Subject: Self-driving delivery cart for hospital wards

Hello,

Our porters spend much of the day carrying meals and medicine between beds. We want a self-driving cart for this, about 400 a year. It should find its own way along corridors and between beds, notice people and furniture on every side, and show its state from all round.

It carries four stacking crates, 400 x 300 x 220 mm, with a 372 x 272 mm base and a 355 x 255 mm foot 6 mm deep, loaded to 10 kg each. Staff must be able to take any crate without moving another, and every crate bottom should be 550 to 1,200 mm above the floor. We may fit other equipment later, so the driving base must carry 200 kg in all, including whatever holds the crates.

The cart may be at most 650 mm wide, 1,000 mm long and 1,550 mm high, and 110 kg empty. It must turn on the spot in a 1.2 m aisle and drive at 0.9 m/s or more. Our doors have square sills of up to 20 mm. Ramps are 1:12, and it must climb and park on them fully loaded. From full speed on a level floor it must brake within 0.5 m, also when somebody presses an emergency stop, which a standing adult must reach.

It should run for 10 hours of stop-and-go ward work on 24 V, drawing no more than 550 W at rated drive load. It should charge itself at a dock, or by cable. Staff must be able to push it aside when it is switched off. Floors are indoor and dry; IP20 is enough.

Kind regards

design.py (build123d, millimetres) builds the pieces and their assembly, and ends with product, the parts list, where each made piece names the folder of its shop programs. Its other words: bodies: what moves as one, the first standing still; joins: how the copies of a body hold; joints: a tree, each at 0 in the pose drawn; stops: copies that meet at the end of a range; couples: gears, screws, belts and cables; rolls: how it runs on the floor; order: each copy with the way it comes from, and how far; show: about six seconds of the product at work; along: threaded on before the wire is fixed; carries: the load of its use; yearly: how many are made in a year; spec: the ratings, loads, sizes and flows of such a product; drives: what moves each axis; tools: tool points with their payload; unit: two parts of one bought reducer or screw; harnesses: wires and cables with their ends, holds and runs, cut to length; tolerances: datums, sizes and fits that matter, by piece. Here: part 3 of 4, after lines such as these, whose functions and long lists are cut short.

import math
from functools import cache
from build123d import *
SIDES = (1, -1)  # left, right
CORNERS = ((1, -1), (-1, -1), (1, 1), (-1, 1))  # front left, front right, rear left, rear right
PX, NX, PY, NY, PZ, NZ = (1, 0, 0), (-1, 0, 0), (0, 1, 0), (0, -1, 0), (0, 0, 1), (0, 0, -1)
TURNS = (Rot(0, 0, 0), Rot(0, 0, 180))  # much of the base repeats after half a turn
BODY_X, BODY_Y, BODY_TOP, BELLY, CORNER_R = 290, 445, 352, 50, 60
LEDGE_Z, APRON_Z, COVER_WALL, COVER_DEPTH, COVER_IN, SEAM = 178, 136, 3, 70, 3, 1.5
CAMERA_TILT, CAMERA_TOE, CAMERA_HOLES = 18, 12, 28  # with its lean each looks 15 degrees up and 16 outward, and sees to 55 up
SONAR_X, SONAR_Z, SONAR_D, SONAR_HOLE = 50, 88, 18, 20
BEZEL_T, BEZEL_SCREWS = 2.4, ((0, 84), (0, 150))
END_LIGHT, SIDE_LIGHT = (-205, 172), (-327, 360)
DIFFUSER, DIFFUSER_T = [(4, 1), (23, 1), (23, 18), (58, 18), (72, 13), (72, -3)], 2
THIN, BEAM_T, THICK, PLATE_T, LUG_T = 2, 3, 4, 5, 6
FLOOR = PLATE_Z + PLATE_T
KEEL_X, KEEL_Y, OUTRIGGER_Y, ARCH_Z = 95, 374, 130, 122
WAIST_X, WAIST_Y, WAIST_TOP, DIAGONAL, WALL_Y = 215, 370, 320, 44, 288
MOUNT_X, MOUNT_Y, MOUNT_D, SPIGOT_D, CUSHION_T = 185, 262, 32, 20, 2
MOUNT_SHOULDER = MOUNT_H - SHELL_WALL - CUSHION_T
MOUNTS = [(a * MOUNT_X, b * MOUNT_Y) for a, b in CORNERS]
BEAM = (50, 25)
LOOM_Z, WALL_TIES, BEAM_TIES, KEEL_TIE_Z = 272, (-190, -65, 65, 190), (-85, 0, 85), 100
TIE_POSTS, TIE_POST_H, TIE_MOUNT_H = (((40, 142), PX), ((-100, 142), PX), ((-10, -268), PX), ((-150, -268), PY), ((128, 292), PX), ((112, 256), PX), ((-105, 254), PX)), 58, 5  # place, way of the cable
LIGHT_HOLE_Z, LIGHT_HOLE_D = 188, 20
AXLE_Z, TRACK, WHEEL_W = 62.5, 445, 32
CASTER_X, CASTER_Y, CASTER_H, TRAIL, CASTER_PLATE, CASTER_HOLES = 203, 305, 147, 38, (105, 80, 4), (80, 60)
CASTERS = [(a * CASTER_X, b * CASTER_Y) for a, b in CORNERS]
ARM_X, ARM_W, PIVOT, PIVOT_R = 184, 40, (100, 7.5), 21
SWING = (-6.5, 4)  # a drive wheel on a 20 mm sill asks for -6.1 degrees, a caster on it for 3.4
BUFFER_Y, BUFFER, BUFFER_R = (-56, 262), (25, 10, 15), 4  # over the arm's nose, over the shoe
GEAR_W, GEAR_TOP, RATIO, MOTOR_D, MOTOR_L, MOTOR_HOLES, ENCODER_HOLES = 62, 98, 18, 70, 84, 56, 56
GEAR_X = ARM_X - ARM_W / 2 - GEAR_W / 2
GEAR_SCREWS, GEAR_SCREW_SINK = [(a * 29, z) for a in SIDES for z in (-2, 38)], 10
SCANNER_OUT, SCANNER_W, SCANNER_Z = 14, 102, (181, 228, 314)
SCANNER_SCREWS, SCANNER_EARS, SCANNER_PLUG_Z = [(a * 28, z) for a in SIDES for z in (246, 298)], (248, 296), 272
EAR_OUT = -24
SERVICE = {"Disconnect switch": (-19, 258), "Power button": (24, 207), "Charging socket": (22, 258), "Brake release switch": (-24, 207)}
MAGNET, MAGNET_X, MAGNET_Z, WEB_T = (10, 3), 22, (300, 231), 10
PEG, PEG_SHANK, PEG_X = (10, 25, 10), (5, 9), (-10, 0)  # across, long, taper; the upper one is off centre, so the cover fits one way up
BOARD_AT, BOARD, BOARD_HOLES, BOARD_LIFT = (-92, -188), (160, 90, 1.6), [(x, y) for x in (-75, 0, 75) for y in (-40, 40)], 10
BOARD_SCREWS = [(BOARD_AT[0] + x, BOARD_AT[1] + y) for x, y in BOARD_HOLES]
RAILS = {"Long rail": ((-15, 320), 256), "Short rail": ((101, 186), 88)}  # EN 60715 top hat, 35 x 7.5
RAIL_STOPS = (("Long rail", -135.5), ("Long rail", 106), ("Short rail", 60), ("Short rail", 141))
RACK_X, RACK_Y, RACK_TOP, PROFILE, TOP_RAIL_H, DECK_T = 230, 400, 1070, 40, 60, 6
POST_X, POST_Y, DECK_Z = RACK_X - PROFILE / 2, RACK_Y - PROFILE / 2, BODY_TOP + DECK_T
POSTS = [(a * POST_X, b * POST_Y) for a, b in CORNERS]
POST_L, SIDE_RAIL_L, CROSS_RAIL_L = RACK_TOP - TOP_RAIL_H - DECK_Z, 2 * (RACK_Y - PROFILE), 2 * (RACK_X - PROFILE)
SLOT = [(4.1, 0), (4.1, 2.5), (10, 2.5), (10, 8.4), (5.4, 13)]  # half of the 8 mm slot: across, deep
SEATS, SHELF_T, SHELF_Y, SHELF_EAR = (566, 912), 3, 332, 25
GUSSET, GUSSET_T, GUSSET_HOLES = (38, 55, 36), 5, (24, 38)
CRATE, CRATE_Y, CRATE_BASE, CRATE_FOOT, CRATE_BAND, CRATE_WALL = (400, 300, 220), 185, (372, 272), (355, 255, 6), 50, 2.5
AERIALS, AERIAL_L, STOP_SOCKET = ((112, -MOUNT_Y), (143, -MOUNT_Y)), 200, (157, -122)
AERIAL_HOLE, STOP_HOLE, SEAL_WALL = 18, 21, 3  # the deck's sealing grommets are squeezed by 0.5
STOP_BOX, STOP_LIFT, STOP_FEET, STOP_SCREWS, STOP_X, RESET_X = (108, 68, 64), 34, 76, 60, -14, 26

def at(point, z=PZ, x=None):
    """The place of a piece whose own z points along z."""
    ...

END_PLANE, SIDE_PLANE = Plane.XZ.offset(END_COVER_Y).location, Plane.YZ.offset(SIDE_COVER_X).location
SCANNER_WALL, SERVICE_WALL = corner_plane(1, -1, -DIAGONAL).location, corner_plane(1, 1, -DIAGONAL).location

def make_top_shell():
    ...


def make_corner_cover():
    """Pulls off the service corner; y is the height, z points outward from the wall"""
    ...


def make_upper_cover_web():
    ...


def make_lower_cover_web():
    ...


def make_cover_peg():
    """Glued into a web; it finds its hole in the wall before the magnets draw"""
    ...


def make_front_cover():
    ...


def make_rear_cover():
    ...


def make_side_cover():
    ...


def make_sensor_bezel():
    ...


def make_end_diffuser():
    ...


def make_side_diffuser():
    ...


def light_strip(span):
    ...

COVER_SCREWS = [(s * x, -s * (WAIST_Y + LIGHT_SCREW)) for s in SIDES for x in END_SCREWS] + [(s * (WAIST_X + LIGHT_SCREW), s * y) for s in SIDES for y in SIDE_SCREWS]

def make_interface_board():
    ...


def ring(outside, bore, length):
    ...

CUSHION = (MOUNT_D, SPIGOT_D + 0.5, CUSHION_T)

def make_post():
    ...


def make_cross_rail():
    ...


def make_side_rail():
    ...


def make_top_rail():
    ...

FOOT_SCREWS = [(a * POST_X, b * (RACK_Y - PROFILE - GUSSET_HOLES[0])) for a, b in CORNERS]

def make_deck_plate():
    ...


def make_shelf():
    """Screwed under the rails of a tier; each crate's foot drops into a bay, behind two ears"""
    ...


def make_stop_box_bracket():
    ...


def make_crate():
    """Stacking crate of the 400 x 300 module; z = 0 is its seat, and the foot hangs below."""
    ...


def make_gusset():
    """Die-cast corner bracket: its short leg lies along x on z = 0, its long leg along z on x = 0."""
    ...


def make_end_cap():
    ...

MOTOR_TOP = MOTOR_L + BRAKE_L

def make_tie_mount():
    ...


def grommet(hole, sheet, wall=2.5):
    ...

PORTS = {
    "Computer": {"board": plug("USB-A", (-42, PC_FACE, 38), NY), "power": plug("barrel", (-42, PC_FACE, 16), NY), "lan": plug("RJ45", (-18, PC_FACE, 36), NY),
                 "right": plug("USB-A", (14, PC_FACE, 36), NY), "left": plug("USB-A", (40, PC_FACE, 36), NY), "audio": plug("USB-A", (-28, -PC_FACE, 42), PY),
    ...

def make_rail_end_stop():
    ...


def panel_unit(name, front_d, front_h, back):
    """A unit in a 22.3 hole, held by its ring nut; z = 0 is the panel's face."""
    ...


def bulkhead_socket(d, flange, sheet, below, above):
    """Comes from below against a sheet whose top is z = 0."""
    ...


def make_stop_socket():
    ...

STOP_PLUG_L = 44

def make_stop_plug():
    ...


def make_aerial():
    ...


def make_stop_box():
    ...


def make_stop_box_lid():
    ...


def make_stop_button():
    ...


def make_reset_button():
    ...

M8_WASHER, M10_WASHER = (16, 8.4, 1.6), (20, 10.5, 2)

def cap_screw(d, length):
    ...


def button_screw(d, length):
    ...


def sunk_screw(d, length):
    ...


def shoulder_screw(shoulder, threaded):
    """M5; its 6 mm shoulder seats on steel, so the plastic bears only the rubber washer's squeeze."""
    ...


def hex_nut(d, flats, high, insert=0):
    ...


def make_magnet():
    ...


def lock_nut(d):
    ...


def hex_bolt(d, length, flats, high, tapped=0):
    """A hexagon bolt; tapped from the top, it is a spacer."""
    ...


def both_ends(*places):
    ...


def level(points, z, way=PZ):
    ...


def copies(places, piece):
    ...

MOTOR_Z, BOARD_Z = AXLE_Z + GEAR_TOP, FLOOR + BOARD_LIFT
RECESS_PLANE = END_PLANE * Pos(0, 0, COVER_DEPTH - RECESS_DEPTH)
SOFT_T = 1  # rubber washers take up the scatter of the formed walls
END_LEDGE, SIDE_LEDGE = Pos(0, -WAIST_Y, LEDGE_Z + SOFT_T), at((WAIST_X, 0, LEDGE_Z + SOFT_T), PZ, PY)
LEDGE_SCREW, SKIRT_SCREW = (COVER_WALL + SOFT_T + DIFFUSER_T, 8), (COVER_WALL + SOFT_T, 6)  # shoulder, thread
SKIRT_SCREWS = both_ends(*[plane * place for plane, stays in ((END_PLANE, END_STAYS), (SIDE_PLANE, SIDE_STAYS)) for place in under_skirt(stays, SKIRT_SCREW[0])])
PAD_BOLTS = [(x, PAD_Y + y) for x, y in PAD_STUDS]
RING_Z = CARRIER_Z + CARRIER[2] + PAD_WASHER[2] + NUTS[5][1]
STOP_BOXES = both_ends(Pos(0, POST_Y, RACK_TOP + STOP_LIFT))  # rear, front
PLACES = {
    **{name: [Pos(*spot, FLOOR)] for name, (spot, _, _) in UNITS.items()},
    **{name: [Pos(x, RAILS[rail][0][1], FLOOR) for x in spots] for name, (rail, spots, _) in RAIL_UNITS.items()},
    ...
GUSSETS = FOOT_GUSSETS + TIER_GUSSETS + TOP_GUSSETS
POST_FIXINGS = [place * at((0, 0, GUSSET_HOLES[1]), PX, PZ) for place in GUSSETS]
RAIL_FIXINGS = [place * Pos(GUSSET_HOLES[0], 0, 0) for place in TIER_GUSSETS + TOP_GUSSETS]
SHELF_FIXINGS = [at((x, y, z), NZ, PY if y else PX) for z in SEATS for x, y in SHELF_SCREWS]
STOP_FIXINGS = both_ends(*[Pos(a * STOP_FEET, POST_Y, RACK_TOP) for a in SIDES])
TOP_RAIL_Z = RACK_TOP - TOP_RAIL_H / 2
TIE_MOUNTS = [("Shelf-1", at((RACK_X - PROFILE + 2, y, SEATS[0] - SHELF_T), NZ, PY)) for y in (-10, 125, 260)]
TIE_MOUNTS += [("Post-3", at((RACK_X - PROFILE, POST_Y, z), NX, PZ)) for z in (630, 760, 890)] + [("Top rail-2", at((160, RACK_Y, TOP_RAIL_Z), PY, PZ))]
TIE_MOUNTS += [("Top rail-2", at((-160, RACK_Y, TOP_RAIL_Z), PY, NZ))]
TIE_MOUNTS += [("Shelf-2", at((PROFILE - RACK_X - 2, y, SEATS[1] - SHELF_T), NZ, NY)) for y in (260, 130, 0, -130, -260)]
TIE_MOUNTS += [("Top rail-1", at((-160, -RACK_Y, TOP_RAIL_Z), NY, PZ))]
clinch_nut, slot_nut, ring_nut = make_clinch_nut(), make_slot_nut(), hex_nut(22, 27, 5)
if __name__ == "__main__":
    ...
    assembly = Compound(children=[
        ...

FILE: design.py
        *copies([Pos(x, RAILS[rail][0][1], FLOOR) for rail, x in RAIL_STOPS], make_rail_end_stop()),  # Rail end stop
        *copies(level(BOARD_SCREWS, FLOOR), hex_bolt(3, 4, 5.5, BOARD_LIFT, 8)),  # Board spacer
        Pos(*BOARD_AT, BOARD_Z) * make_interface_board(),  # Interface board-1
        *copies(level(BOARD_SCREWS, BOARD_Z + BOARD[2]), cap_screw(3, 8)),  # Board screw
        *copies(PLACES["Disconnect switch"], panel_unit("Disconnect switch", 40, 16, 34)),  # Disconnect switch
        *copies(PLACES["Power button"], panel_unit("Power button", 28, 8, 30)),  # Power button
        *copies(PLACES["Charging socket"], panel_unit("Charging socket", 28, 6, 24)),  # Charging socket
        *copies(PLACES["Brake release switch"], panel_unit("Brake release switch", 28, 8, 30)),  # Brake release switch
        *copies([SERVICE_WALL * at((*spot, -THIN), NZ, PX) for spot in SERVICE.values()], ring_nut),  # Panel nut
        *copies(PLACES["Aerial socket"], bulkhead_socket(6.35, 9, BEAM_T, 12, 9)),  # Aerial socket
        *copies(PLACES["Aerial socket"], hex_nut(6.35, 8, 2)),  # Aerial nut
        *copies(PLACES["Stop socket"], make_stop_socket()),  # Stop socket
        *copies(PLACES["Stop socket"], hex_nut(16, 19, 3)),  # Socket nut

        END_PLANE * make_front_cover(),  # Front cover-1
        TURNS[1] * END_PLANE * make_rear_cover(),  # Rear cover-1
        *copies(both_ends(SIDE_PLANE), make_side_cover()),  # Side cover
        RECESS_PLANE * Pos(0, 0, SOFT_T) * make_sensor_bezel(),  # Sensor bezel-1
        *copies([RECESS_PLANE * Pos(*spot, SOFT_T + BEZEL_T) for spot in BEZEL_SCREWS], button_screw(4, 12)),  # Bezel screw
        *copies([RECESS_PLANE * at((*spot, -COVER_WALL), NZ) for spot in BEZEL_SCREWS], lock_nut(4)),  # Bezel nut
        *copies(level(COVER_SCREWS, LEDGE_Z) + [RECESS_PLANE * Pos(*spot) for spot in BEZEL_SCREWS] + [place * Pos(0, 0, -SOFT_T) for place in SKIRT_SCREWS], ring(12, 6.2, SOFT_T)),  # Cover washer
        *copies(both_ends(END_LEDGE), make_end_diffuser()),  # End diffuser
        *copies(both_ends(SIDE_LEDGE), make_side_diffuser()),  # Side diffuser
        *copies(PLACES["End light strip"], light_strip(END_LIGHT)),  # End light strip
        *copies(PLACES["Side light strip"], light_strip(SIDE_LIGHT)),  # Side light strip
        *copies(level(COVER_SCREWS, LEDGE_Z + SOFT_T + DIFFUSER_T), shoulder_screw(*LEDGE_SCREW)),  # Cover screw, nylon patch
        *copies(SKIRT_SCREWS, shoulder_screw(*SKIRT_SCREW)),  # Skirt screw, nylon patch
        *copies(level(MOUNTS, WAIST_TOP + MOUNT_SHOULDER), ring(*CUSHION)),  # Shell cushion
        Pos() * make_top_shell(),  # Top shell-1
        SERVICE_WALL * make_corner_cover(),  # Corner cover-1
        SERVICE_WALL * at((0, MAGNET_Z[0], 0), NY, PX) * make_upper_cover_web(),  # Upper cover web-1
        SERVICE_WALL * at((0, MAGNET_Z[1], 0), NY, PX) * make_lower_cover_web(),  # Lower cover web-1
        *copies([SERVICE_WALL * Pos(a * MAGNET_X, z) for z in MAGNET_Z for a in SIDES], make_magnet()),  # Magnet
        *copies([SERVICE_WALL * Pos(x, z, MAGNET[1]) for x, z in zip(PEG_X, MAGNET_Z)], make_cover_peg()),  # Cover peg

        Pos(0, 0, BODY_TOP) * make_deck_plate(),  # Deck plate-1
        *copies(level(AERIALS, DECK_Z), grommet(AERIAL_HOLE, DECK_T, SEAL_WALL)),  # Aerial grommet
        Pos(*STOP_SOCKET, DECK_Z) * grommet(STOP_HOLE, DECK_T, SEAL_WALL),  # Socket grommet-1
        *copies(level(MOUNTS, DECK_Z), ring(*M8_WASHER)),  # Deck washer
        *copies(level(MOUNTS, DECK_Z + M8_WASHER[2]), button_screw(8, 20)),  # Deck screw, thread lock
        *copies(level(POSTS, DECK_Z), make_post()),  # Post
        *copies(level(POSTS, BODY_TOP, NZ), sunk_screw(8, 25)),  # Post screw
        *copies([at((a * POST_X, 0, z + PROFILE / 2), PY, (0, 0, a)) for z in SEATS for a in SIDES], make_side_rail()),  # Side rail
        *copies([at((-CROSS_RAIL_L / 2, 0, z + PROFILE / 2), PX, PY) for z in SEATS], make_cross_rail()),  # Cross rail
        *copies([at((a * (RACK_X - SLOT[-1][1]), 0, z + PROFILE / 2), (a, 0, 0)) for z in SEATS for a in SIDES], cap_screw(8, 45)),  # Cross rail screw
        *copies([at((0, -b * POST_Y, TOP_RAIL_Z), PX, PY) for b in SIDES], make_top_rail()),  # Top rail
        *copies(level(POSTS, RACK_TOP - SLOT[-1][1]), cap_screw(8, 65)),  # Top rail screw
        *copies([at((a * RACK_X, b * POST_Y, TOP_RAIL_Z), (a, 0, 0), PY) for a, b in CORNERS], make_end_cap()),  # End cap
        *copies(GUSSETS, make_gusset()),  # Gusset
        *copies(POST_FIXINGS + RAIL_FIXINGS, slot_nut),  # Gusset nut
        *copies([place * Pos(0, 0, GUSSET_T) for place in POST_FIXINGS + RAIL_FIXINGS], button_screw(6, 16)),  # Gusset screw
        *copies(level(FOOT_SCREWS, BODY_TOP, NZ), sunk_screw(6, 20)),  # Foot screw
        *copies(level(FOOT_SCREWS, DECK_Z + GUSSET_T), lock_nut(6)),  # Foot nut
        *copies([Pos(0, 0, z) for z in SEATS], make_shelf()),  # Shelf
        *copies(SHELF_FIXINGS + STOP_FIXINGS, slot_nut),  # Shelf nut
        *copies([place * Pos(0, 0, SHELF_T) for place in SHELF_FIXINGS] + [place * Pos(0, 0, BEAM_T) for place in STOP_FIXINGS], button_screw(6, 12)),  # Shelf screw
        *copies([Pos(0, -b * CRATE_Y, z) for z in SEATS for b in SIDES], make_crate()),  # Crate
        *copies(both_ends(Pos(0, POST_Y, RACK_TOP)), make_stop_box_bracket()),  # Stop box bracket
        *copies(STOP_BOXES, make_stop_box()),  # Stop box
        *copies(STOP_BOXES, make_stop_box_lid()),  # Stop box lid
        *copies([place * Pos(STOP_X, 0, STOP_BOX[2]) for place in STOP_BOXES], make_stop_button()),  # Emergency stop button
        *copies([place * Pos(RESET_X, 0, STOP_BOX[2]) for place in STOP_BOXES], make_reset_button()),  # Reset button
        *copies([place * at((a * STOP_SCREWS / 2, 0, -BEAM_T), NZ) for place in STOP_BOXES for a in SIDES], button_screw(4, 12)),  # Stop box screw
        Pos(*STOP_SOCKET, DECK_Z) * make_stop_plug(),  # Stop plug-1
        *copies([place for _, place in TIE_MOUNTS], make_tie_mount()),  # Tie mount
        *copies(level(AERIALS, WAIST_TOP + 2), make_aerial()),  # Aerial
    ])


# ---------------------------------------------------------------- wiring
#
# Rails
#   PACK    24 V 40 Ah battery, 22 A with each motor held to 9 A, and 44 A for seconds; 30 A main fuse, 6 mm2 throughout ("Battery", the links)
#   BAT     behind the disconnect switch, which is also the 25 A breaker and is reset at the service corner
#   DRIVE   BAT through both stop contactors in series to the motor controller
#   +24V    converter, 4 A of its 6, behind a 10 A fuse: interface board ("Signal loom") and safety controller ("Rear safety loom").
#           It runs only while REMOTE is pulled low, by the power button and then by the board, so switching off drops every load
#   SAFE    +24V behind a 2.5 A fuse, 1.6 A: safety controller, contactor coils, brakes, and the scanners on their 0.14 mm2 cores
#   RELEASE BAT behind a 2 A fuse, so that the key switch frees the brakes while the robot is off; its second contact bars the drives
#   CHARGE  dock (through the charge relay) and socket feed the main fuse through diodes: neither is ever live from the battery,
#           neither passes the disconnect switch, and the socket charges a flat or switched-off robot
#   GND     bonded to the chassis by the distribution block's foot. The encoders' screens end on it by their drain wires;
#           the scanners' screens are clamped in the metal shells of their M12 plugs
# Loads and inputs
#   motors, held to 9 A, 20 A at peak     motor controller, 2 x 30 A             "Left motor", "Right motor"
#   brakes, 0.3 A each, on without power  safety controller output               "Brake release", "Left motor", "Right motor"
#   encoders, first system                motor controller                       "Left encoder", "Right encoder"
#   encoders, second system               safety controller, with its own 5 V    "Left speed", "Rear safety loom"
#   contactor coils, mirror contacts      safety controller                      "Signal loom"
#   scanners, stop and reset buttons      safety controller inputs, two each     the safety looms, "Stop cable", "Stop link"
#   charging socket's pilot, key switch   safety controller inputs               "Brake release"
#   charge, current, cell temperature     the battery's management, over CAN     "Battery data", "Signal loom"
#   lights, ultrasonic sensors            interface board, fused                 "Front lights", "Front ultrasound", "Signal loom"
#   charge relay, dock live, power button interface board                        "Signal loom"
#   motor controller's logic, CAN         interface board, live during a stop    "Signal loom"
#   both scans, for finding its way       safety controller to the computer      "Front safety loom"
#   computer, router                      interface board, fused                 "Computer supply", "Router supply"
#   cameras, speaker, router              computer                               ready-made leads


def way_of(place, way=PZ):
    """A direction of a placed piece, in the product's frame."""
    return [round(v, 6) for v in (place * Pos(way)).position - place.position]


def port(unit, key, k=1, **more):
    place, mouth = PLACES[unit][k - 1], PORTS[unit][key]
    pitch = {"pitch": mouth["pitch"]} if mouth.get("ways", 1) > 1 else {}
    return {"on": f"{unit}-{k}", "by": mouth["by"], "at": list((place * Pos(mouth["at"])).position), "out": way_of(place, mouth["out"]), "row": way_of(place, mouth["row"]), **pitch, **more}


def board_port(reference, **more):
    return {"board": "Interface board-1", "ref": reference, "out": PZ, **more}


def wall_tie(side, k, off):
    return {"tie": f"Side wall-{1 if side > 0 else 2}", "at": [side * (WAIST_X - THIN - off), WALL_TIES[k], LOOM_Z], "along": PY}


def beam_tie(flange, k, off):
    return {"tie": "Deck beam-2", "at": [BEAM_TIES[k], MOUNT_Y + flange * (BEAM[0] - BEAM_T) / 2, WAIST_TOP - BEAM[1] - off], "along": PX}


def post_tie(k, off):
    spot, way = TIE_POSTS[k - 1]
    return {"tie": f"Tie post-{k}", "at": [*spot, FLOOR + TIE_POST_H + off], "along": way}


def breakout(point, along):
    return {"at": point, "along": along}


def mount_ties(first, last):
    return {f"m{k}": {"tie": f"Tie mount-{k}", "at": list((place * Pos(0, 0, TIE_MOUNT_H + 3)).position), "along": way_of(place, PX)}
            for k, (_, place) in enumerate(TIE_MOUNTS, 1) if first <= k <= last}


def wires(start, end, size, cores, first=(1, 1)):
    """Wires between pins in a row, from the given first pin of each end; cores: net, colour, amps."""
    return [[net, f"{start}.{first[0] + k}", f"{end}.{first[1] + k}", f"{size} {colour}", amps] for k, (net, colour, amps) in enumerate(cores)]


def cable(start, end, kind, cores):
    return {"kind": kind, "from": start, "to": end, "cores": [[net, str(k), str(k), colour, amps] for k, (net, colour, amps) in enumerate(cores, 1)]}


def link(name, a, b, length, points, size, cores, after=None, cover=None):
    """Loose wires or one cable between two ends."""
    inside = {"cables": [cable("a", "b", size, cores)]} if "cable" in size else {"wires": wires("a", "b", size, cores)}
    return {"name": name, "after": after or WIRED, "ends": {"a": a, "b": b}, "runs": [{"via": ["a", length, *points, "b"], **({"cover": cover} if cover else {})}], **inside}


def patch(name, a, b, length, points, kind, d, amps):
    return {"name": name, "after": WIRED, "ends": {"a": a, "b": b}, "runs": [["a", length, *points, "b"]], "cables": [{"kind": kind, "d": d, "from": "a", "to": "b", "amps": amps}]}


def signals(prefix, *names, amps=0.05):
    return [(f"{prefix}_{name}", colour, amps) for name, colour in zip(names, ("brown", "white", "green", "yellow", "grey", "pink", "blue", "red"))]


def pair(net, amps):
    return [(net, "red", amps), ("GND", "black", amps)]


def sonar(k):
    """In the pin order of IEC 60947-5-2."""
    return [("+24V_AUX", "brown", 0.025), ("SYNC", "white", 0.01), ("GND", "blue", 0.025), (f"RANGE{k}", "black", 0.01)]


def encoder(hand):
    return pair("ENCODER_5V", 0.1) + signals(hand, "A", "B", "I", "H1", "H2", "H3") + DRAIN


def safe_speed(hand):
    return pair("SAFE_5V", 0.1) + signals(hand, "SIN", "SIN_REF", "COS", "COS_REF") + DRAIN


def scanner(name):
    return pair("SAFE", 0.25) + signals(name, "OSSD1", "OSSD2", "FIELD1", "FIELD2", "DATA_A", "DATA_B")


def phases(hand):
    return [(f"{hand}_{phase}", colour, 10) for phase, colour in zip("UVW", ("brown", "black", "grey"))]


RAILED, WIRED, COVERED = "Main fuse-1", "Strap screw, thread lock-4", "Cover screw, nylon patch-14"
MAIN, BRANCH, MOTOR_WIRE, DATA_CABLE, STOP_CABLE = "6 mm2 silicone", "4 mm2 silicone", "2.5 mm2 silicone", "8x0.14 screened cable", "6x0.25 cable"
SPEED_CABLE, BRAKE, DRAIN = "6x0.14 screened cable", pair("BRAKE", 0.3), [("GND", "bare", 0)]
LIGHT = [("+24V_LED", "black", 0.21), ("RED", "red", 0.07), ("GREEN", "green", 0.07), ("BLUE", "blue", 0.07)]
STOP = signals("STOP", "TEST1", "CHANNEL1", "TEST2", "CHANNEL2", "RESET_OUT", "RESET_IN")
STOP_LINK = signals("STOP", "LINK1", "CHANNEL1", "LINK2", "CHANNEL2", "RESET_OUT", "RESET_IN")  # the stop contacts are in series, the reset buttons in parallel
LABELLED = {"keyed": "by a label on the plug and beside its socket"}

HARNESSES = [
    # Power
    {"name": "Battery", "after": WIRED, "ends": {"pack": port("Battery", "socket"), "fuse": port("Main fuse", "pack"), "minus": port("Distribution block", 1)},
     "runs": [["pack", 260, [30, 140, 266], [48, 225, 270], [80, 270, 262], "fuse"], ["pack", 260, [12, 140, 266], [-18, 215, 270], [-18, 278, 250], "minus"]],
     "wires": [["PACK", "pack.1", "fuse.1", f"{MAIN} red", 24], ["GND", "pack.2", "minus.1", f"{MAIN} black", 24]]},
    link("Switch feed", port("Main fuse", "switch"), port("Disconnect switch", "in"), 115, [[102, 302, 250], [142, 280, 254]], MAIN, [("FUSED", "red", 24)]),
    link("Switch link", port("Disconnect switch", "out"), port("Fuse block", "in"), 220, [[135, 274, 270], [85, 262, 282], [30, 275, 258]], MAIN, [("BAT", "red", 24)]),
    link("Contactor feed", port("Fuse block", "through"), port("Contactor", "front"), 150, [[8, 305, 258], [-25, 302, 274]], MAIN, [("BAT", "red", 20)]),
    link("Contactor link", port("Contactor", "rear"), port("Contactor", "rear", 2), 84, [[-86, 348, 260]], MAIN, [("BETWEEN", "red", 20)]),
    link("Drive plus", port("Contactor", "front", 2), port("Motor controller", "plus"), 145, [[-96, 268, 260], [-82, 226, 236]], MAIN, [("DRIVE", "red", 20)]),
    link("Drive minus", port("Distribution block", 2), port("Motor controller", "minus"), 160, [[-32, 292, 245], [-42, 250, 250]], MAIN, [("GND", "black", 20)]),
    link("Dock link", port("Charge relay", "rear"), port("Charge diode", "dock"), 54, [[54, 340, 248]], BRANCH, [("DOCK_ON", "red", 14)]),
    link("Charge link", port("Charge diode", "out"), port("Main fuse", "charge"), 60, [[79, 353, 248]], MAIN, [("FUSED", "red", 14)]),
    {"name": "Converter feed", "after": WIRED, "ends": {"plus": port("Fuse block", "10 A"), "minus": port("Distribution block", 4), "in": port("Converter", "in")},
     "holds": {"tie": post_tie(7, 3.5)},
     "runs": [["plus", 200, [2, 312, 238], [-4, 275, 240], [-60, 258, 226], "tie"], ["minus", 165, [-30, 322, 238], [-34, 280, 236], [-66, 260, 224], "tie"], {"via": ["tie", 175, [-160, 232, 224], [-178, 165, 226], "in"], "cover": "twisted"}],
     "wires": [["CONVERTER", "plus.1", "in.1", "1.5 mm2 silicone red", 5], ["GND", "minus.1", "in.2", "1.5 mm2 silicone black", 5]]},
    {"name": "Charging socket", "after": WIRED, "ends": {"poles": port("Charging socket", "poles"), "plus": port("Charge diode", "cable"), "minus": port("Distribution block", 3)},
     "holds": {"y": breakout([108, 322, 262], NX)},
     "runs": [["poles", 45, "y"], ["y", 55, [84, 323, 254], "plus"], ["y", 175, [50, 322, 268], [-6, 320, 256], "minus"]],
     "wires": [["CHARGER", "poles.1", "plus.1", f"{BRANCH} red", 10], ["GND", "poles.2", "minus.1", f"{BRANCH} black", 10]]},
    {"name": "Battery data", "after": WIRED, "ends": {"pack": port("Battery", "data"), "bus": port("Motor controller", "bus on")},
     "runs": [{"via": ["pack", 130, [-28, 135, 245], [-28, 178, 240], "bus"], "cover": "twisted"}],
     "wires": [["CANH", "pack.2", "bus.1", "AWG24 yellow", 0.05], ["CANL", "pack.4", "bus.2", "AWG24 green", 0.05], ["GND", "pack.3", "bus.3", "AWG24 black", 0.05]]},  # the pack's port is isolated
    {"name": "Charging pads", "after": "Pad nut-4",  # its rings go on the studs at the bench
     "ends": {**{name: {"on": f"Pad screw-{k + 1}", "by": "ring M5", "at": [*PAD_BOLTS[k], RING_Z], "out": PY, "row": PZ} for name, k in (("left", 2), ("right", 3))},
              "relay": port("Charge relay", "front", after=RAILED), "minus": port("Distribution block", 5, after=RAILED)},
     "holds": {**{f"k{k}": {"tie": "Keel-1", "at": [KEEL_X - THIN - 5, y, KEEL_TIE_Z], "along": PY, "after": RAILED} for k, y in enumerate(WALL_TIES)}, "y": breakout([7, 254, 200], PZ)},
     "runs": [["left", 105, [52, -230, 78], "k0"], ["right", 165, [-8, -230, 76], [55, -226, 98], "k0"], ["k0", 127, "k1", 132, "k2", 127, "k3", 200, [64, 236, 100], [15, 252, 122], [7, 254, 157], "y"],
              ["y", 115, [25, 270, 255], "relay"], ["y", 230, [-2, 285, 280], [-10, 335, 280], "minus"]],
     "wires": [["DOCK", "left.1", "relay.1", f"{BRANCH} red", 14], ["GND", "right.1", "minus.1", f"{BRANCH} black", 14]]},

    # Drives
    {"name": "Left motor", "after": WIRED, "ends": {"motor": port("Motor stator", "lead"), "bridge": port("Motor controller", "motor 1"), "brake": port("Brake terminal", "left")}, "holds": {"tie": post_tie(1, 4.8)},
     "runs": [{"via": ["motor", 180, [138, 100, 222], [108, 128, 230], [70, 134, 226], "tie", 70, [8, 146, 224], "bridge"], "cover": "twisted"}, ["tie", 90, [26, 142, 234], [52, 158, 244], "brake"]],
     "wires": wires("motor", "bridge", MOTOR_WIRE, phases("LEFT")) + wires("motor", "brake", "0.5 mm2 silicone", BRAKE, (4, 1))},
    {"name": "Right motor", "after": WIRED, "ends": {"motor": port("Motor stator", "lead", 2), "bridge": port("Motor controller", "motor 2"), "brake": port("Brake terminal", "right")}, "holds": {"tie": post_tie(2, 4.8)},
     "runs": [{"via": ["motor", 145, [-150, 95, 222], [-138, 136, 222], "tie", 75, [-64, 150, 222], "bridge"], "cover": "twisted"}, ["tie", 200, [-50, 146, 236], [0, 174, 232], [52, 178, 240], "brake"]],
     "wires": wires("motor", "bridge", MOTOR_WIRE, phases("RIGHT")) + wires("motor", "brake", "0.5 mm2 silicone", BRAKE, (4, 1))},
    link("Left encoder", port("Encoder", "drive"), port("Motor controller", "encoder 1", **LABELLED), 240, [[114, 85, 292], [60, 142, 280]], DATA_CABLE, encoder("LEFT")),
    link("Right encoder", port("Encoder", "drive", 2), port("Motor controller", "encoder 2", **LABELLED), 210, [[-134, 80, 286], [-100, 138, 272]], DATA_CABLE, encoder("RIGHT")),
    link("Left speed", port("Encoder", "safe"), port("Safety controller", "left", **LABELLED), 210, [[134, 85, 300], [102, 148, 300]], SPEED_CABLE, safe_speed("LEFT")),
    link("Drive enable", port("Motor controller", "enable"), port("Safety controller", "enable"), 115, [[36, 190, 240], [66, 190, 256]], "AWG24", pair("ENABLE", 0.05), cover="twisted"),
    {"name": "Brake release", "after": WIRED,
     "ends": {"safety": port("Safety controller", "service"), "brakes": port("Brake terminal", "in"), "fuse": port("Fuse block", "2 A"),
              "key": port("Brake release switch", "contacts"), "pilot": port("Charging socket", "pilot")},
     "holds": {"tie": post_tie(6, 3.5)},
     "runs": [["safety", 85, [86, 236, 250], [88, 254, 228], "tie"], ["brakes", 95, [68, 228, 244], [86, 252, 228], "tie"], ["fuse", 160, [24, 310, 236], [40, 268, 226], "tie"],
              ["tie", 85, [148, 270, 212], "key"], ["tie", 115, [140, 272, 232], [132, 312, 246], "pilot"]],
     "wires": [[net, start, end, f"0.5 mm2 {colour}", amps] for net, start, end, colour, amps in (
         ("BRAKE_RUN", "safety.1", "key.1", "orange", 0.6), ("RELEASE", "fuse.1", "key.2", "violet", 0.6), ("BRAKE", "key.3", "brakes.1", "red", 0.6), ("GND", "safety.2", "brakes.2", "black", 0.6),
         ("KEY_OUT", "safety.3", "key.4", "white", 0.01), ("KEY_IN", "safety.4", "key.5", "grey", 0.01), ("PILOT_OUT", "safety.5", "pilot.1", "brown", 0.01), ("PILOT_IN", "safety.6", "pilot.2", "pink", 0.01))]},

    # Stop circuit, on the left wall and the deck beam
    {"name": "Front safety loom", "after": WIRED,
     "ends": {"scanner": port("Safety scanner", "socket"), "socket": port("Stop socket", "lead"), "front": port("Safety controller", "front", **LABELLED), "stop": port("Safety controller", "stop", **LABELLED),
              "computer": port("Computer", "scans"), "scans": port("Safety controller", "scans")},
     "holds": {"w0": wall_tie(1, 0, 3.2), "w1": wall_tie(1, 1, 6.5), "w2": wall_tie(1, 2, 6.5)},
     "runs": [["scanner", 155, [152, -280, 272], [195, -232, 272], "w0", 130, "w1", 135, "w2", 165, [192, 118, 276], [150, 146, 274], "front"], ["socket", 125, [170, -116, 284], "w1"], ["w2", 170, [184, 112, 268], [128, 138, 266], "stop"],
              ["computer", 150, [150, -95, 228], "w1"], ["w2", 145, [200, 125, 245], [186, 156, 220], "scans"]],
     "cables": [cable("scanner", "front", DATA_CABLE, scanner("FRONT")), cable("socket", "stop", STOP_CABLE, STOP), {"kind": "USB cable", "d": 4, "from": "computer", "to": "scans", "amps": 0.1}]},
    {"name": "Rear safety loom", "after": WIRED,
     "ends": {"scanner": port("Safety scanner", "socket", 2), "source": port("Converter", "safety"), "rear": port("Safety controller", "rear", **LABELLED), "supply": port("Safety controller", "supply"),
              "encoder": port("Encoder", "safe", 2), "right": port("Safety controller", "right", **LABELLED), "fuse": port("Safety fuse", "in"), "fused": port("Safety fuse", "out")},
     "holds": {f"b{k}": beam_tie(-1, k, 5.3) for k in range(3)},
     "runs": [["scanner", 125, [-140, 272, 280], "b0", 85, "b1", 85, "b2", 130, [120, 218, 290], [124, 182, 276], "rear"], ["source", 180, [-148, 175, 255], [-120, 230, 282], "b0"], ["b2", 95, [110, 224, 280], "supply"],
              ["encoder", 265, [-140, 110, 304], [-148, 200, 298], "b0"], ["b1", 130, [58, 222, 286], "right"],
              ["b0", 125, [-54, 250, 282], [-42, 284, 258], "fuse"], ["fused", 180, [-38, 328, 252], [-40, 280, 270], [-30, 246, 284], "b1"]],
     "cables": [cable("scanner", "rear", DATA_CABLE, scanner("REAR")), cable("encoder", "right", SPEED_CABLE, safe_speed("RIGHT"))],
     "wires": [["+24V", "source.1", "fuse.1", "0.75 mm2 red", 1.8], ["SAFE", "fused.1", "supply.1", "0.75 mm2 red", 1.8], ["GND", "source.2", "supply.2", "0.75 mm2 black", 1.8]]},
    {"name": "Stop cable", "after": "Stop plug-1",
     "ends": {"base": {"on": "Stop socket-1", "drawn": "Stop plug-1", "by": "M12 8", "at": [*STOP_SOCKET, DECK_Z + STOP_PLUG_L], "out": PZ}, "box": port("Stop box", "lead")},
     "holds": mount_ties(1, 7),
     "runs": [["base", 230, [178, -112, 465], [192, -75, 538], "m1", 136, "m2", 136, "m3", 185, [183, 320, 552], [182, 362, 564], "m4", 131, "m5", 131, "m6", 165, [174, 406, 960], "m7", 150, [135, 392, 1110], "box"]],
     "cables": [cable("base", "box", STOP_CABLE, STOP)]},
    {"name": "Stop link", "after": "Stop plug-1", "ends": {"rear": port("Stop box", "link"), "front": port("Stop box", "lead", 2)},
     "holds": mount_ties(8, 14),
     "runs": [["rear", 150, [-135, 392, 1110], "m8", 270, [-170, 407, 965], [-180, 386, 918], [-182, 350, 900], [-183, 318, 897], "m9", 131, "m10", 131, "m11", 131, "m12", 131, "m13",
               270, [-183, -318, 897], [-182, -350, 900], [-180, -386, 918], [-170, -407, 965], "m14", 150, [-135, -392, 1110], "front"]],
     "cables": [cable("rear", "front", STOP_CABLE, STOP_LINK)]},

    # Signals, on the right wall and the deck beam
    {"name": "Signal loom", "after": WIRED,

     "ends": {"in": board_port("J1", **LABELLED), "lights": board_port("J4", **LABELLED), "sonars": board_port("J6", **LABELLED), "service": board_port("J8"), "can": board_port("J9"),
              "source": port("Converter", "board"), "bus": port("Motor controller", "bus"), "relay": port("Charge relay", "coil"), "button": port("Power button", "contact"),
              "sonar3": port("Ultrasonic sensor", "socket", 3, **LABELLED), "sonar4": port("Ultrasonic sensor", "socket", 4, **LABELLED), "rear": port("End light strip", "socket", 2, after=COVERED), "left": port("Side light strip", "socket", after=COVERED),
              "coils": port("Safety controller", "coils"), "first": port("Contactor", "coil"), "second": port("Contactor", "coil", 2), "dock": port("Charge diode", "live")},
     "holds": {"board": breakout([-175, -128, 256], [-1, 1, 0.4]), **{f"w{k}": wall_tie(-1, k, 6) for k in (1, 2, 3)}, **{f"b{k}": beam_tie(1, k, 5) for k in range(3)},
               "post": post_tie(5, 3), "keel": breakout([0, 300, 92], PY), "ledge": breakout([203, 358, LIGHT_HOLE_Z], [1, 1, 0])},
     "runs": [["in", 85, "board"], ["lights", 100, "board"], ["service", 124, "board"], ["can", 145, [-105, -152, 228], "board"], ["sonars", 175, [-90, -152, 238], "board"],
              {"via": ["board", 80, "w1", 135, "w2", 130, "w3", 195, [-180, 268, 286], "b0", 90, "b1", 90, "b2"], "cover": "braid"},
              ["w2", 115, [-192, 108, 255], "source"], {"via": ["w2", 235, [-170, 150, 268], [-105, 186, 245], "bus"], "cover": "twisted"},
              ["b0", 100, [-122, 305, 275], "second"], ["b1", 130, [-60, 310, 282], "first"], ["b1", 95, [34, 298, 276], "relay"], ["b2", 130, [112, 300, 262], [118, 310, 222], "button"], ["b2", 130, [124, 258, 282], "coils"], ["b2", 110, [106, 296, 280], [76, 306, 262], "dock"],
              {"via": ["b0", 280, [-30, 268, 262], [-7, 254, 205], [-7, 254, 157], [-5, 266, 106], "keel"], "cover": "sleeve"}, ["keel", 90, "sonar3"], ["keel", 90, "sonar4"],
              {"via": ["b1", 165, [60, 272, 250], "post", 115, [158, 308, 200], [174, 329, LIGHT_HOLE_Z], "ledge"], "cover": "sleeve"},
              {"via": ["ledge", 64, [222, 388, 187], "rear"], "cover": "sleeve"}, {"via": ["ledge", 64, [233, 377, 187], "left"], "cover": "sleeve"}],
     "wires": [*wires("source", "in", "0.75 mm2", pair("+24V>+24V_IN", 2)), *wires("can", "bus", "AWG24", [("CANH", "yellow", 0.05), ("CANL", "green", 0.05), ("GND", "black", 0.15), ("+24V_AUX", "red", 0.15)]),
               *wires("service", "relay", "AWG24", [("+24V_AUX", "red", 0.05), ("CHARGE", "blue", 0.05)]), *wires("service", "button", "AWG24", [("BUTTON", "white", 0.01), ("GND", "black", 0.01)], (3, 1)),
               *wires("service", "dock", "AWG24", [("DOCKED", "grey", 0.01), ("GND", "black", 0.01)], (5, 1)), *wires("service", "source", "AWG24", [("REMOTE", "violet", 0.01)], (7, 3)),
               *wires("sonars", "sonar3", "AWG26", sonar(3)), *wires("sonars", "sonar4", "AWG26", sonar(4), (5, 1)),
               *wires("lights", "rear", "AWG24", LIGHT), *wires("lights", "left", "AWG24", LIGHT, (5, 1)),
               *wires("coils", "first", "AWG24", signals("K1", "COIL", "RETURN", "MIRROR_OUT", "MIRROR_IN", amps=0.13)),
               *wires("coils", "second", "AWG24", signals("K2", "COIL", "RETURN", "MIRROR_OUT", "MIRROR_IN", amps=0.13), (5, 1))]},

    # The front bay
    {"name": "Front lights", "after": COVERED, "ends": {"lights": board_port("J5", **LABELLED), "front": port("End light strip", "socket"), "right": port("Side light strip", "socket", 2)},
     "holds": {"post": post_tie(4, 3), "ledge": breakout([-203, -358, LIGHT_HOLE_Z], [-1, -1, 0])},
     "runs": [{"via": ["lights", 75, [-147, -232, 212], "post", 125, [-157, -306, 200], [-174, -329, LIGHT_HOLE_Z], "ledge"], "cover": "sleeve"},
              {"via": ["ledge", 64, [-222, -388, 187], "front"], "cover": "sleeve"}, {"via": ["ledge", 64, [-233, -377, 187], "right"], "cover": "sleeve"}],
     "wires": wires("lights", "front", "AWG24", LIGHT) + wires("lights", "right", "AWG24", LIGHT, (5, 1))},
    {"name": "Front ultrasound", "after": WIRED, "ends": {"sonars": board_port("J7", **LABELLED), "sonar1": port("Ultrasonic sensor", "socket"), "sonar2": port("Ultrasonic sensor", "socket", 2)},
     "holds": {"post": post_tie(3, 2.5), "keel": breakout([20, -322, 125], NZ)},
     "runs": [{"via": ["sonars", 110, [-58, -250, 214], "post", 140, [18, -295, 206], [20, -318, 157], "keel"], "cover": "sleeve"}, ["keel", 80, [38, -334, 94], "sonar1"], ["keel", 110, [-25, -330, 92], "sonar2"]],
     "wires": wires("sonars", "sonar1", "AWG26", sonar(1)) + wires("sonars", "sonar2", "AWG26", sonar(2), (5, 1))},
    link("Computer supply", board_port("J2", **LABELLED), port("Computer", "power"), 275, [[-92, -245, 220], [-20, -268, 170], [55, -302, 170]], "0.75 mm2", pair("+24V_PC", 1.1), cover="twisted"),
    link("Router supply", board_port("J3"), port("Router", "power"), 140, [[-124, -262, 244]], "AWG22", pair("+24V_AUX", 0.2), cover="twisted"),
    patch("Board USB", board_port("J10"), port("Computer", "board"), 240, [[-15, -240, 252], [40, -305, 225], [68, -312, 204]], "USB cable", 4, 0.1),
    patch("Left camera", port("Depth camera", "socket"), port("Computer", "left"), 290, [[60, -352, 120], [33, -326, 157], [58, -332, 190], [135, -326, 192]], "USB cable", 4, 0.4),
    patch("Right camera", port("Depth camera", "socket", 2), port("Computer", "right"), 320, [[-45, -348, 122], [5, -334, 124], [22, -328, 157], [48, -330, 200], [112, -318, 204]], "USB cable", 4, 0.4),
    patch("Network", port("Computer", "lan"), port("Router", "lan"), 255, [[88, -315, 222], [20, -312, 258], [-38, -302, 254]], "Cat6", 5, 0.1),
    patch("First aerial", port("Aerial socket", "lead"), port("Router", "aerial 1"), 245, [[90, -275, 272], [-25, -332, 250]], "coax", 2.8, 0.1),
    patch("Second aerial", port("Aerial socket", "lead", 2), port("Router", "aerial 2"), 310, [[120, -285, 272], [-45, -340, 262]], "coax", 2.8, 0.1),
    patch("Speaker", port("Speaker", "lead"), port("Computer", "audio"), 85, [[105, -80, 196]], "USB cable", 3, 0.5),
]


# ---------------------------------------------------------------- product


def n(name, *numbers):
    return [f"{name}-{k}" for k in numbers]


def span(name, first, last):
    return n(name, *range(first, last + 1))


def made(name, material, finish, **more):
    return {name: {"folder": name.lower().replace(" ", "_"), "material": material, "finish": finish, **more}}


def bought(name, what, finish, grams, material=None, threads=()):
    return {name: {"bought": what, "finish": finish, "grams": grams, **({"material": material} if material else {}), **({"threads": list(threads)} if threads else {})}}


def thread(d, start, way, length, male=False, pitch=None):
    return {"male": male, "d": d, "pitch": pitch or {3: 0.5, 4: 0.7, 5: 0.8, 6: 1, 8: 1.25}[d], "from": list(start), "to": list(Vector(start) + Vector(way) * length)}


def put(names, way=PZ, travel=60):
    return {"put": [names] if isinstance(names, str) else names, "from": list(way), "travel": travel}


def lead_in(names, *moves):
    return {"put": [names] if isinstance(names, str) else names, "path": [list(move) for move in moves]}


def group(name, first, *steps):
    return {"group": name, "steps": [{"put": [first] if isinstance(first, str) else first}, *steps]}


STEEL, POWDER, SHELL_GREY, ANODISED = "mild steel S235", "black paint", "#4b505c plastic", "aluminium"
CASTER = "swivel castor 125 x 32, 147 high, plate 105 x 80, double ball race, 150 kg"
GEARBOX = "bevel planetary gearbox 18:1, hollow shaft 14, 25 N m, lip seals"
MOTOR = "brushless motor 24 V 200 W 3000 rpm 0.64 N m, with spring-applied brake 0.8 N m"
SCANNER = "safety laser scanner 270 degrees 24 V 6 W"
STOP_STATION = "emergency stop box, two NC contacts and reset button, 24 V, two cable glands"
STANDARD = {
    "ISO4762 M3x8": ["Encoder screw", "Camera screw", "Board screw"], "ISO4762 M4x12": ["Motor screw, thread lock"], "ISO4762 M5x6": ["Keeper screw, thread lock"], "ISO4762 M6x40": ["Gearbox screw, thread lock"],
    "ISO4762 M8x16": ["Mount screw, thread lock"], "ISO4762 M8x20": ["Shoe screw, thread lock"], "ISO4762 M8x45": ["Cross rail screw"], "ISO4762 M8x65": ["Top rail screw"],
    "ISO7380 M4x6": ["Unit screw"], "ISO7380 M4x12": ["Bezel screw", "Stop box screw", "Camera carrier screw"],
    "ISO7380 M5x8": ["Strap screw, thread lock", "Sensor bracket screw", "Scanner bracket screw", "Scanner screw"], "ISO7380 M5x16": ["Carrier screw"],
    "ISO7380 M6x12": ["Shelf screw"], "ISO7380 M6x16": ["Gusset screw", "Hub screw, thread lock"], "ISO7380 M8x20": ["Deck screw, thread lock"],
    "ISO10642 M5x25": ["Pad screw"], "ISO10642 M6x20": ["Foot screw"], "ISO10642 M8x25": ["Post screw"], "ISO4017 M8x30": ["Caster bolt"], "ISO4017 M8x12": ["Rear caster bolt, thread lock"],
    "ISO10511 M4": ["Bezel nut", "Camera carrier nut"], "ISO7040 M5": ["Carrier nut"], "ISO7040 M6": ["Foot nut", "Buffer nut"], "ISO7040 M8": ["Caster nut"], "ISO7040 M10": ["Pivot nut"], "ISO4032 M5": ["Pad nut"],
    "ISO7089 M8": ["Deck washer"], "ISO7089 M10": ["Pivot washer"], "CLINCH M5": ["Sensor bracket nut", "Scanner bracket nut"], "BEARING 6203": ["Bearing inner ring", "Bearing outer ring"], "MAGNET 10x3": ["Magnet"],
}
WELDED = ["Main plate", "Keel", "Battery tray", "Outrigger", "Pivot lug", "Side wall", "Front wall", "Rear wall", "Deck beam", "Socket bracket", "Stop bracket", "Side stay", "End stay", "Cover spacer"]
PIECES = [
    *[made(name, STEEL, POWDER) for name in WELDED + ["Battery strap", "Sensor bracket", "Scanner bracket"]],
    made("Deck mount", "free-cutting steel 11SMnPb30", "zinc steel"),
    *[made(name, "aluminium 6061-T6", ANODISED) for name in ("Left swing arm", "Right swing arm", "Wheel hub")],
    made("Pivot bush", "phosphor bronze", "bronze"),
    made("Pivot pin", "steel C45", "zinc steel"),
    made("Caster shoe", "structural steel S355", "zinc steel"),
    *[made(name, "aluminium 6061-T6", ANODISED) for name in ("Caster packer", "Cover peg")],
    *[made(name, "free-cutting steel 11SMnPb30", "blackened steel") for name in ("Bearing spacer", "Outer spacer")],
    made("Wheel shaft", "steel C45", "blackened steel"),
    made("Wheel tread", "TPU", "#2a2a2c plastic"),
    made("Hub washer", STEEL, "zinc steel"),
    made("Battery mat", "rubber EPDM", "black rubber"),
    made("Pad carrier", "acetal (POM)", "black plastic"),
    made("Charging pad", "brass C260", "nickel"),
    made("Interface board", "FR4", "green plastic"),
    *[made(name, "ABS", SHELL_GREY) for name in ("Top shell", "Corner cover", "Upper cover web", "Lower cover web", "Front cover", "Rear cover", "Side cover")],
    *[made(name, "PETG", "#3c3f46 plastic") for name in ("Sensor bezel", "Camera carrier")],
    *[made(name, "PC", "#12c4ff plastic") for name in ("End diffuser", "Side diffuser")],
    made("Deck plate", "aluminium 6061-T6", "#858a94 paint"),
    *[made(name, "aluminium 6063-T6", ANODISED) for name in ("Post", "Side rail", "Cross rail", "Top rail")],
    *[made(name, "aluminium 5052-H32", ANODISED) for name in ("Shelf", "Stop box bracket")],
    *[{name: {"bought": what}} for what, names in STANDARD.items() for name in names],  # each pair of rings is one sealed 6203 bearing
    *[bought(name, f"low-head shoulder screw M5 x {threaded}, shoulder 6 x {shoulder}, head 12", "blackened steel", 4.5, "steel", [thread(5, (0, 0, -shoulder), NZ, threaded, True)])
      for name, (shoulder, threaded) in (("Cover screw, nylon patch", LEDGE_SCREW), ("Skirt screw, nylon patch", SKIRT_SCREW))],
    bought("Support ring", "support ring DIN 988 S 17 x 24 x 1.5", "steel", 2.6, "steel"),
    bought("Aerial grommet", "sealing grommet for an 18 hole, bore 12", "black rubber", 2, "rubber EPDM"),
    bought("Socket grommet", "sealing grommet for a 21 hole, bore 15", "black rubber", 2, "rubber EPDM"),
    bought("Board spacer", "hexagon spacer M3 x 10, male-female", "brass", 2, "brass", [thread(3, (0, 0, 0), NZ, 4, True), thread(3, (0, 0, BOARD_LIFT), NZ, 8)]),
    bought("Keel grommet", "rubber grommet for a 36 hole", "black rubber", 4, "rubber"),
    bought("Wall grommet", "rubber grommet for a 20 hole", "black rubber", 2, "rubber"),
    bought("Tie post", "steel stand-off 58 high with tie saddle, stud M4", "zinc steel", 24, "steel", [thread(4, (0, 0, 0), NZ, 5, True)]),
    bought("Tie mount", "self-adhesive cable tie mount 19 x 19", "grey plastic", 0.7, "PA6"),
    bought("Pad washer", "conical lock washer DIN 6796 M5, drawn flat", "zinc steel", 0.7, "steel"),
    bought("Cover washer", "EPDM washer 12 x 6.2 x 1.2, squeezed to 1", "black rubber", 0.1, "rubber EPDM"),
    bought("Shell cushion", "EPDM foam washer 32 x 20.5 x 3, squeezed to 2", "black rubber", 0.3, "foam"),
    bought("Strap pad", "self-adhesive EPDM foam strip 120 x 20 x 5, squeezed to 3.5", "black rubber", 2, "foam"),
    bought("Rail end stop", "end stop for a 35 mm rail, snap-on", "grey plastic", 8, "PA6"),
    bought("Buffer", "rubber buffer 25 x 10, steel stud M6 x 15", "black rubber", 15, "rubber", [thread(6, (0, 0, 0), NZ, BUFFER[2], True)]),
    bought("Key", "parallel key DIN 6885 A 5 x 5 x 22", "steel", 4, "steel"),
    bought("Caster plate", CASTER, "zinc steel", 450, "steel"),
    bought("Caster fork", CASTER, "blackened steel", 450, "steel"),
    bought("Caster wheel", CASTER, "#2a2a2c plastic", 350),
    bought("Gearbox case", GEARBOX, "aluminium", 1250, None,
           [thread(6, (GEAR_W / 2, y, z), NX, 13) for y, z in GEAR_SCREWS] + [thread(4, (a * MOTOR_HOLES / 2, b * MOTOR_HOLES / 2, GEAR_TOP), NZ, 8) for a, b in CORNERS]),
    bought("Gearbox output", GEARBOX, "steel", 170, "steel"),
    bought("Gearbox input", GEARBOX, "steel", 110, "steel"),
    bought("Motor stator", MOTOR, "black paint", 1100, None, [thread(3, (a * ENCODER_HOLES / 2, 0, MOTOR_TOP), NZ, 8) for a in SIDES]),
    bought("Motor rotor", MOTOR, "steel", 550, "steel"),
    bought("Encoder", "dual encoder, 5 V: 1024 lines with commutation tracks, and a separate sine-cosine system to SIL 2", "black plastic", 90),
    bought("Battery", "lithium NMC battery 24 V 40 Ah with BMS protection, thermistor and CAN gauge", "#23406e plastic", 8000),
    bought("Depth camera", "stereo depth camera, USB 5 V 2 W", "black plastic", 40, None, [thread(3, (0, a * CAMERA_HOLES / 2, 0), PZ, 8) for a in SIDES]),
    bought("Ultrasonic sensor", "ultrasonic sensor M18, 24 V 0.6 W, analogue output, sync input", "black plastic", 30, None, [thread(SONAR_D, (0, 0, 0), NZ, 12, True, 1)]),
    bought("Barrel nut", "thin nut M18 x 1", "nickel", 5, "brass", [thread(SONAR_D, (0, 0, 0), PZ, 4, pitch=1)]),
    bought("Safety scanner", SCANNER, "#e8c400 paint", 1050, None, [thread(5, (a * SCANNER_W / 2, y, EAR_OUT - SCANNER_OUT), (-a, 0, 0), 10) for a in SIDES for y in SCANNER_EARS]),
    bought("Scanner window", SCANNER, "#0c0e18 plastic", 150),
    bought("Computer", "fanless computer 12 to 24 V 25 W", "#30343a paint", 700),
    bought("Router", "dual-band wireless router 24 V 5 W, two aerial ports", "white plastic", 200),
    bought("Speaker", "USB speaker with built-in amplifier, 5 V 2 W", "black plastic", 90),
    bought("Motor controller", "two-channel brushless motor controller 24 V 2 x 30 A, CAN", "#30343a paint", 450),
    bought("Converter", "regulated DC-DC converter 18 to 36 V in, 24 V 150 W out, common minus, remote on-off", "aluminium", 350),
    *[bought(name, f"top hat rail EN 60715 35 x 7.5 x {length}", "zinc steel", round(length / 3), "steel") for name, (_, length) in RAILS.items()],
    bought("Contactor", "DC contactor 40 A, coil 24 V 3 W with suppressor, mirror contact, rail clip", "grey plastic", 300),
    bought("Distribution block", "distribution block 5 x 6 mm2 80 A, earthing rail clip", "grey plastic", 80),
    bought("Charge relay", "power relay 30 A, coil 24 V, rail clip", "#d8d8d0 plastic", 110),
    bought("Fuse block", "feed-through fuse block 6 mm2 with blade fuses 10 A and 2 A, rail clip", "black plastic", 80),
    bought("Main fuse", "fuse holder with time-lag fuse 30 A, twin outlet, rail clip", "white plastic", 70),
    bought("Safety fuse", "fuse terminal with time-lag fuse 5 x 20, 2.5 A, rail clip", "grey plastic", 16),
    bought("Charge diode", "ideal diode module, two inputs 30 V 20 A, input-live signal, rail clip", "aluminium", 180),
    bought("Brake terminal", "two-level terminal, three wires a level, rail clip", "grey plastic", 20),
    bought("Safety controller", "safety controller 24 V 5 W with speed monitor, rail clip", "#e8c400 plastic", 450),
    *[bought(name, what, finish, grams, None, [thread(22, (0, 0, 0), NZ, back, True, 1)]) for name, what, finish, grams, back in (
        ("Disconnect switch", "battery disconnect switch with circuit breaker 25 A, 48 V DC", "red plastic", 90, 34),
        ("Power button", "push button 22 mm 24 V", "blue plastic", 30, 30),
        ("Charging socket", "two-pole charging socket 30 A with two pilot contacts", "black plastic", 35, 24),
        ("Brake release switch", "key switch 22 mm 24 V 3 A, one changeover and one NC contact", "black plastic", 45, 30))],
    bought("Panel nut", "ring nut M22 x 1", "black plastic", 3, None, [thread(22, (0, 0, 0), PZ, 5, pitch=1)]),
    bought("Aerial socket", "SMA bulkhead socket with pigtail", "brass", 6, "brass", [thread(6.35, (0, 0, 0), PZ, 9, True, 0.706)]),
    bought("Aerial nut", "SMA nut 1/4-36", "brass", 0.4, "brass", [thread(6.35, (0, 0, 0), PZ, 2, pitch=0.706)]),
    bought("Aerial", "dual-band rod antenna, SMA", "black plastic", 25, None, [thread(6.35, (0, 0, 0), PZ, 8, pitch=0.706)]),
    bought("Stop socket", "M12 panel socket, 8 poles, with lead", "nickel", 25, "brass", [thread(16, (0, 0, 0), PZ, 14, True, 1.5), thread(12, (0, 0, 14), NZ, 9, pitch=1)]),
    bought("Socket nut", "thin nut M16 x 1.5", "nickel", 2.8, "brass", [thread(16, (0, 0, 0), PZ, 3, pitch=1.5)]),
    bought("Stop plug", "M12 plug, 8 poles", "black plastic", 20, None, [thread(12, (0, 0, 0), NZ, 8, True, 1)]),
    bought("Stop box", STOP_STATION, "black plastic", 90, None, [thread(4, (a * STOP_SCREWS / 2, 0, 0), PZ, 11) for a in SIDES]),
    bought("Stop box lid", STOP_STATION, "#e9e62a plastic", 70),
    bought("Emergency stop button", STOP_STATION, "#b3242a plastic", 60),
    bought("Reset button", STOP_STATION, "#33302c plastic", 30),
    bought("End light strip", "RGB LED strip 24 V 3 W, self-adhesive, with lead", "white plastic", 12),
    bought("Side light strip", "RGB LED strip 24 V 5 W, self-adhesive, with lead", "white plastic", 20),
    bought("End cap", "profile end cap 40 x 60", "black plastic", 8, "PA6"),
    bought("Gusset", "die-cast corner bracket for slot 8 profile", "#6f737a paint", 50, "aluminium A380"),
    *[bought(name, "slot nut 8 M6 with spring ball", "zinc steel", 11, "steel", [thread(6, (0, 0, -0.5), NZ, 7)]) for name in ("Gusset nut", "Shelf nut")],
    bought("Crate", "stacking crate 400 x 300 x 220, tapered to a base of 372 x 272, foot 355 x 255", "#05b5a2 plastic", 1200, "PP"),
]

HANDS = (("left", 1, 1), ("right", -1, 2))  # name, side, number of its copies
CASTER_NAMES = ("front left", "front right", "rear left", "rear right")
TOP_CRATES = (("front crate", "Crate-3", -CRATE_Y), ("rear crate", "Crate-4", CRATE_Y))
BODIES, JOINTS, JOINS = {"chassis": ["Main plate-1"]}, [], []
for hand, a, k in HANDS:
    arm = f"{hand.title()} swing arm-1"
    BODIES[f"{hand} arm"] = [arm, *n("Pivot bush", k, k + 2), *n("Bearing outer ring", k, k + 2), *[f"{name}-{k}" for name in ("Outer spacer", "Caster shoe", "Gearbox case", "Motor stator", "Encoder")],
                             f"Caster plate-{k + 2}", *span("Shoe screw, thread lock", 4 * k - 3, 4 * k), *span("Rear caster bolt, thread lock", 4 * k - 3, 4 * k),
                             *span("Gearbox screw, thread lock", 4 * k - 3, 4 * k), *span("Motor screw, thread lock", 4 * k - 3, 4 * k), *span("Encoder screw", 2 * k - 1, 2 * k)]
    BODIES[f"{hand} wheel"] = [f"{name}-{k}" for name in ("Wheel shaft", "Wheel hub", "Wheel tread", "Hub washer", "Hub screw, thread lock", "Gearbox output", "Bearing spacer", "Support ring")]
    BODIES[f"{hand} wheel"] += [copy for name in ("Bearing inner ring", "Key") for copy in n(name, k, k + 2)]
    BODIES[f"{hand} rotor"] = [f"Motor rotor-{k}", f"Gearbox input-{k}"]
    JOINTS += [
        {"name": f"{hand} rocker", "type": "hinge", "on": "chassis", "moves": f"{hand} arm", "at": [a * ARM_X, PIVOT[0], AXLE_Z + PIVOT[1]], "axis": PX, "range": list(SWING)},
        {"name": f"{hand} wheel", "type": "hinge", "on": f"{hand} arm", "moves": f"{hand} wheel", "at": [a * ARM_X, 0, AXLE_Z], "axis": PX},
        {"name": f"{hand} rotor", "type": "hinge", "on": f"{hand} arm", "moves": f"{hand} rotor", "at": [a * GEAR_X, 0, MOTOR_Z], "axis": PZ},
    ]
    JOINS += [[f"Pivot bush-{j}", arm, "press"] for j in (k, k + 2)]
    JOINS += [[f"Bearing inner ring-{j}", f"Wheel shaft-{k}", "press"] for j in (k, k + 2)]
    JOINS += [[f"Wheel tread-{k}", f"Wheel hub-{k}", "overmould"]]
    JOINS += [[f"Motor rotor-{k}", f"Gearbox input-{k}", "press"]]  # the gearbox grips the shaft in its own clamping hub
for k, (name, (x, y), host) in enumerate(zip(CASTER_NAMES, CASTERS, ("chassis", "chassis", "left arm", "right arm")), 1):
    BODIES[f"{name} fork"], BODIES[f"{name} caster"] = [f"Caster fork-{k}"], [f"Caster wheel-{k}"]
    JOINTS += [
        {"name": f"{name} swivel", "type": "hinge", "on": host, "moves": f"{name} fork", "at": [x, y, CASTER_H - 14], "axis": PZ},
        {"name": f"{name} caster", "type": "hinge", "on": f"{name} fork", "moves": f"{name} caster", "at": [x, y + TRAIL, AXLE_Z], "axis": PX},
    ]
for name, copy, y in TOP_CRATES:
    BODIES[name] = [copy]
    JOINTS.append({"name": name, "type": "slide", "on": "chassis", "moves": name, "at": [0, y, SEATS[1]], "axis": PZ, "range": [0, 200], "loose": True})
SERVICE_OUT, SERVICE_IN = way_of(SERVICE_WALL), way_of(SERVICE_WALL, NZ)
WEBS = ["Upper cover web-1", "Lower cover web-1"]
# The corner cover hangs on two pegs; its four magnets hold it on the steel wall until a hand pulls it off
BODIES["corner cover"] = ["Corner cover-1", *WEBS, *span("Magnet", 1, 4), *n("Cover peg", 1, 2)]
JOINTS.append({"name": "corner cover", "type": "slide", "on": "chassis", "moves": "corner cover", "at": [WAIST_X, WAIST_Y, MAGNET_Z[0]], "axis": SERVICE_OUT, "range": [0, 150], "loose": True})

# Stitched MIG fillets; the battery tray and the socket bracket are lapped
WELDS = [("Keel-1", "Main plate-1"), ("Battery tray-1", "Keel-1"), ("Socket bracket-1", "Side wall-1")]
WELDS += [(rib, other) for rib in span("Outrigger", 1, 4) for other in ("Keel-1", "Main plate-1")]
WELDS += [(f"Pivot lug-{j}", other) for _, _, k in HANDS for j in (k, k + 2) for other in (f"Outrigger-{k + 2}", "Main plate-1")]
WELDS += [(f"Stop bracket-{k}", other) for k in (1, 2) for other in (f"Side wall-{k}", "Main plate-1")] + [(boss, "Main plate-1") for boss in span("Cover spacer", 1, 14)]
WELDS += [(stay, "Keel-1") for stay in span("End stay", 1, 4)] + list(zip(span("Side stay", 1, 4), n("Outrigger", 3, 1, 2, 4)))
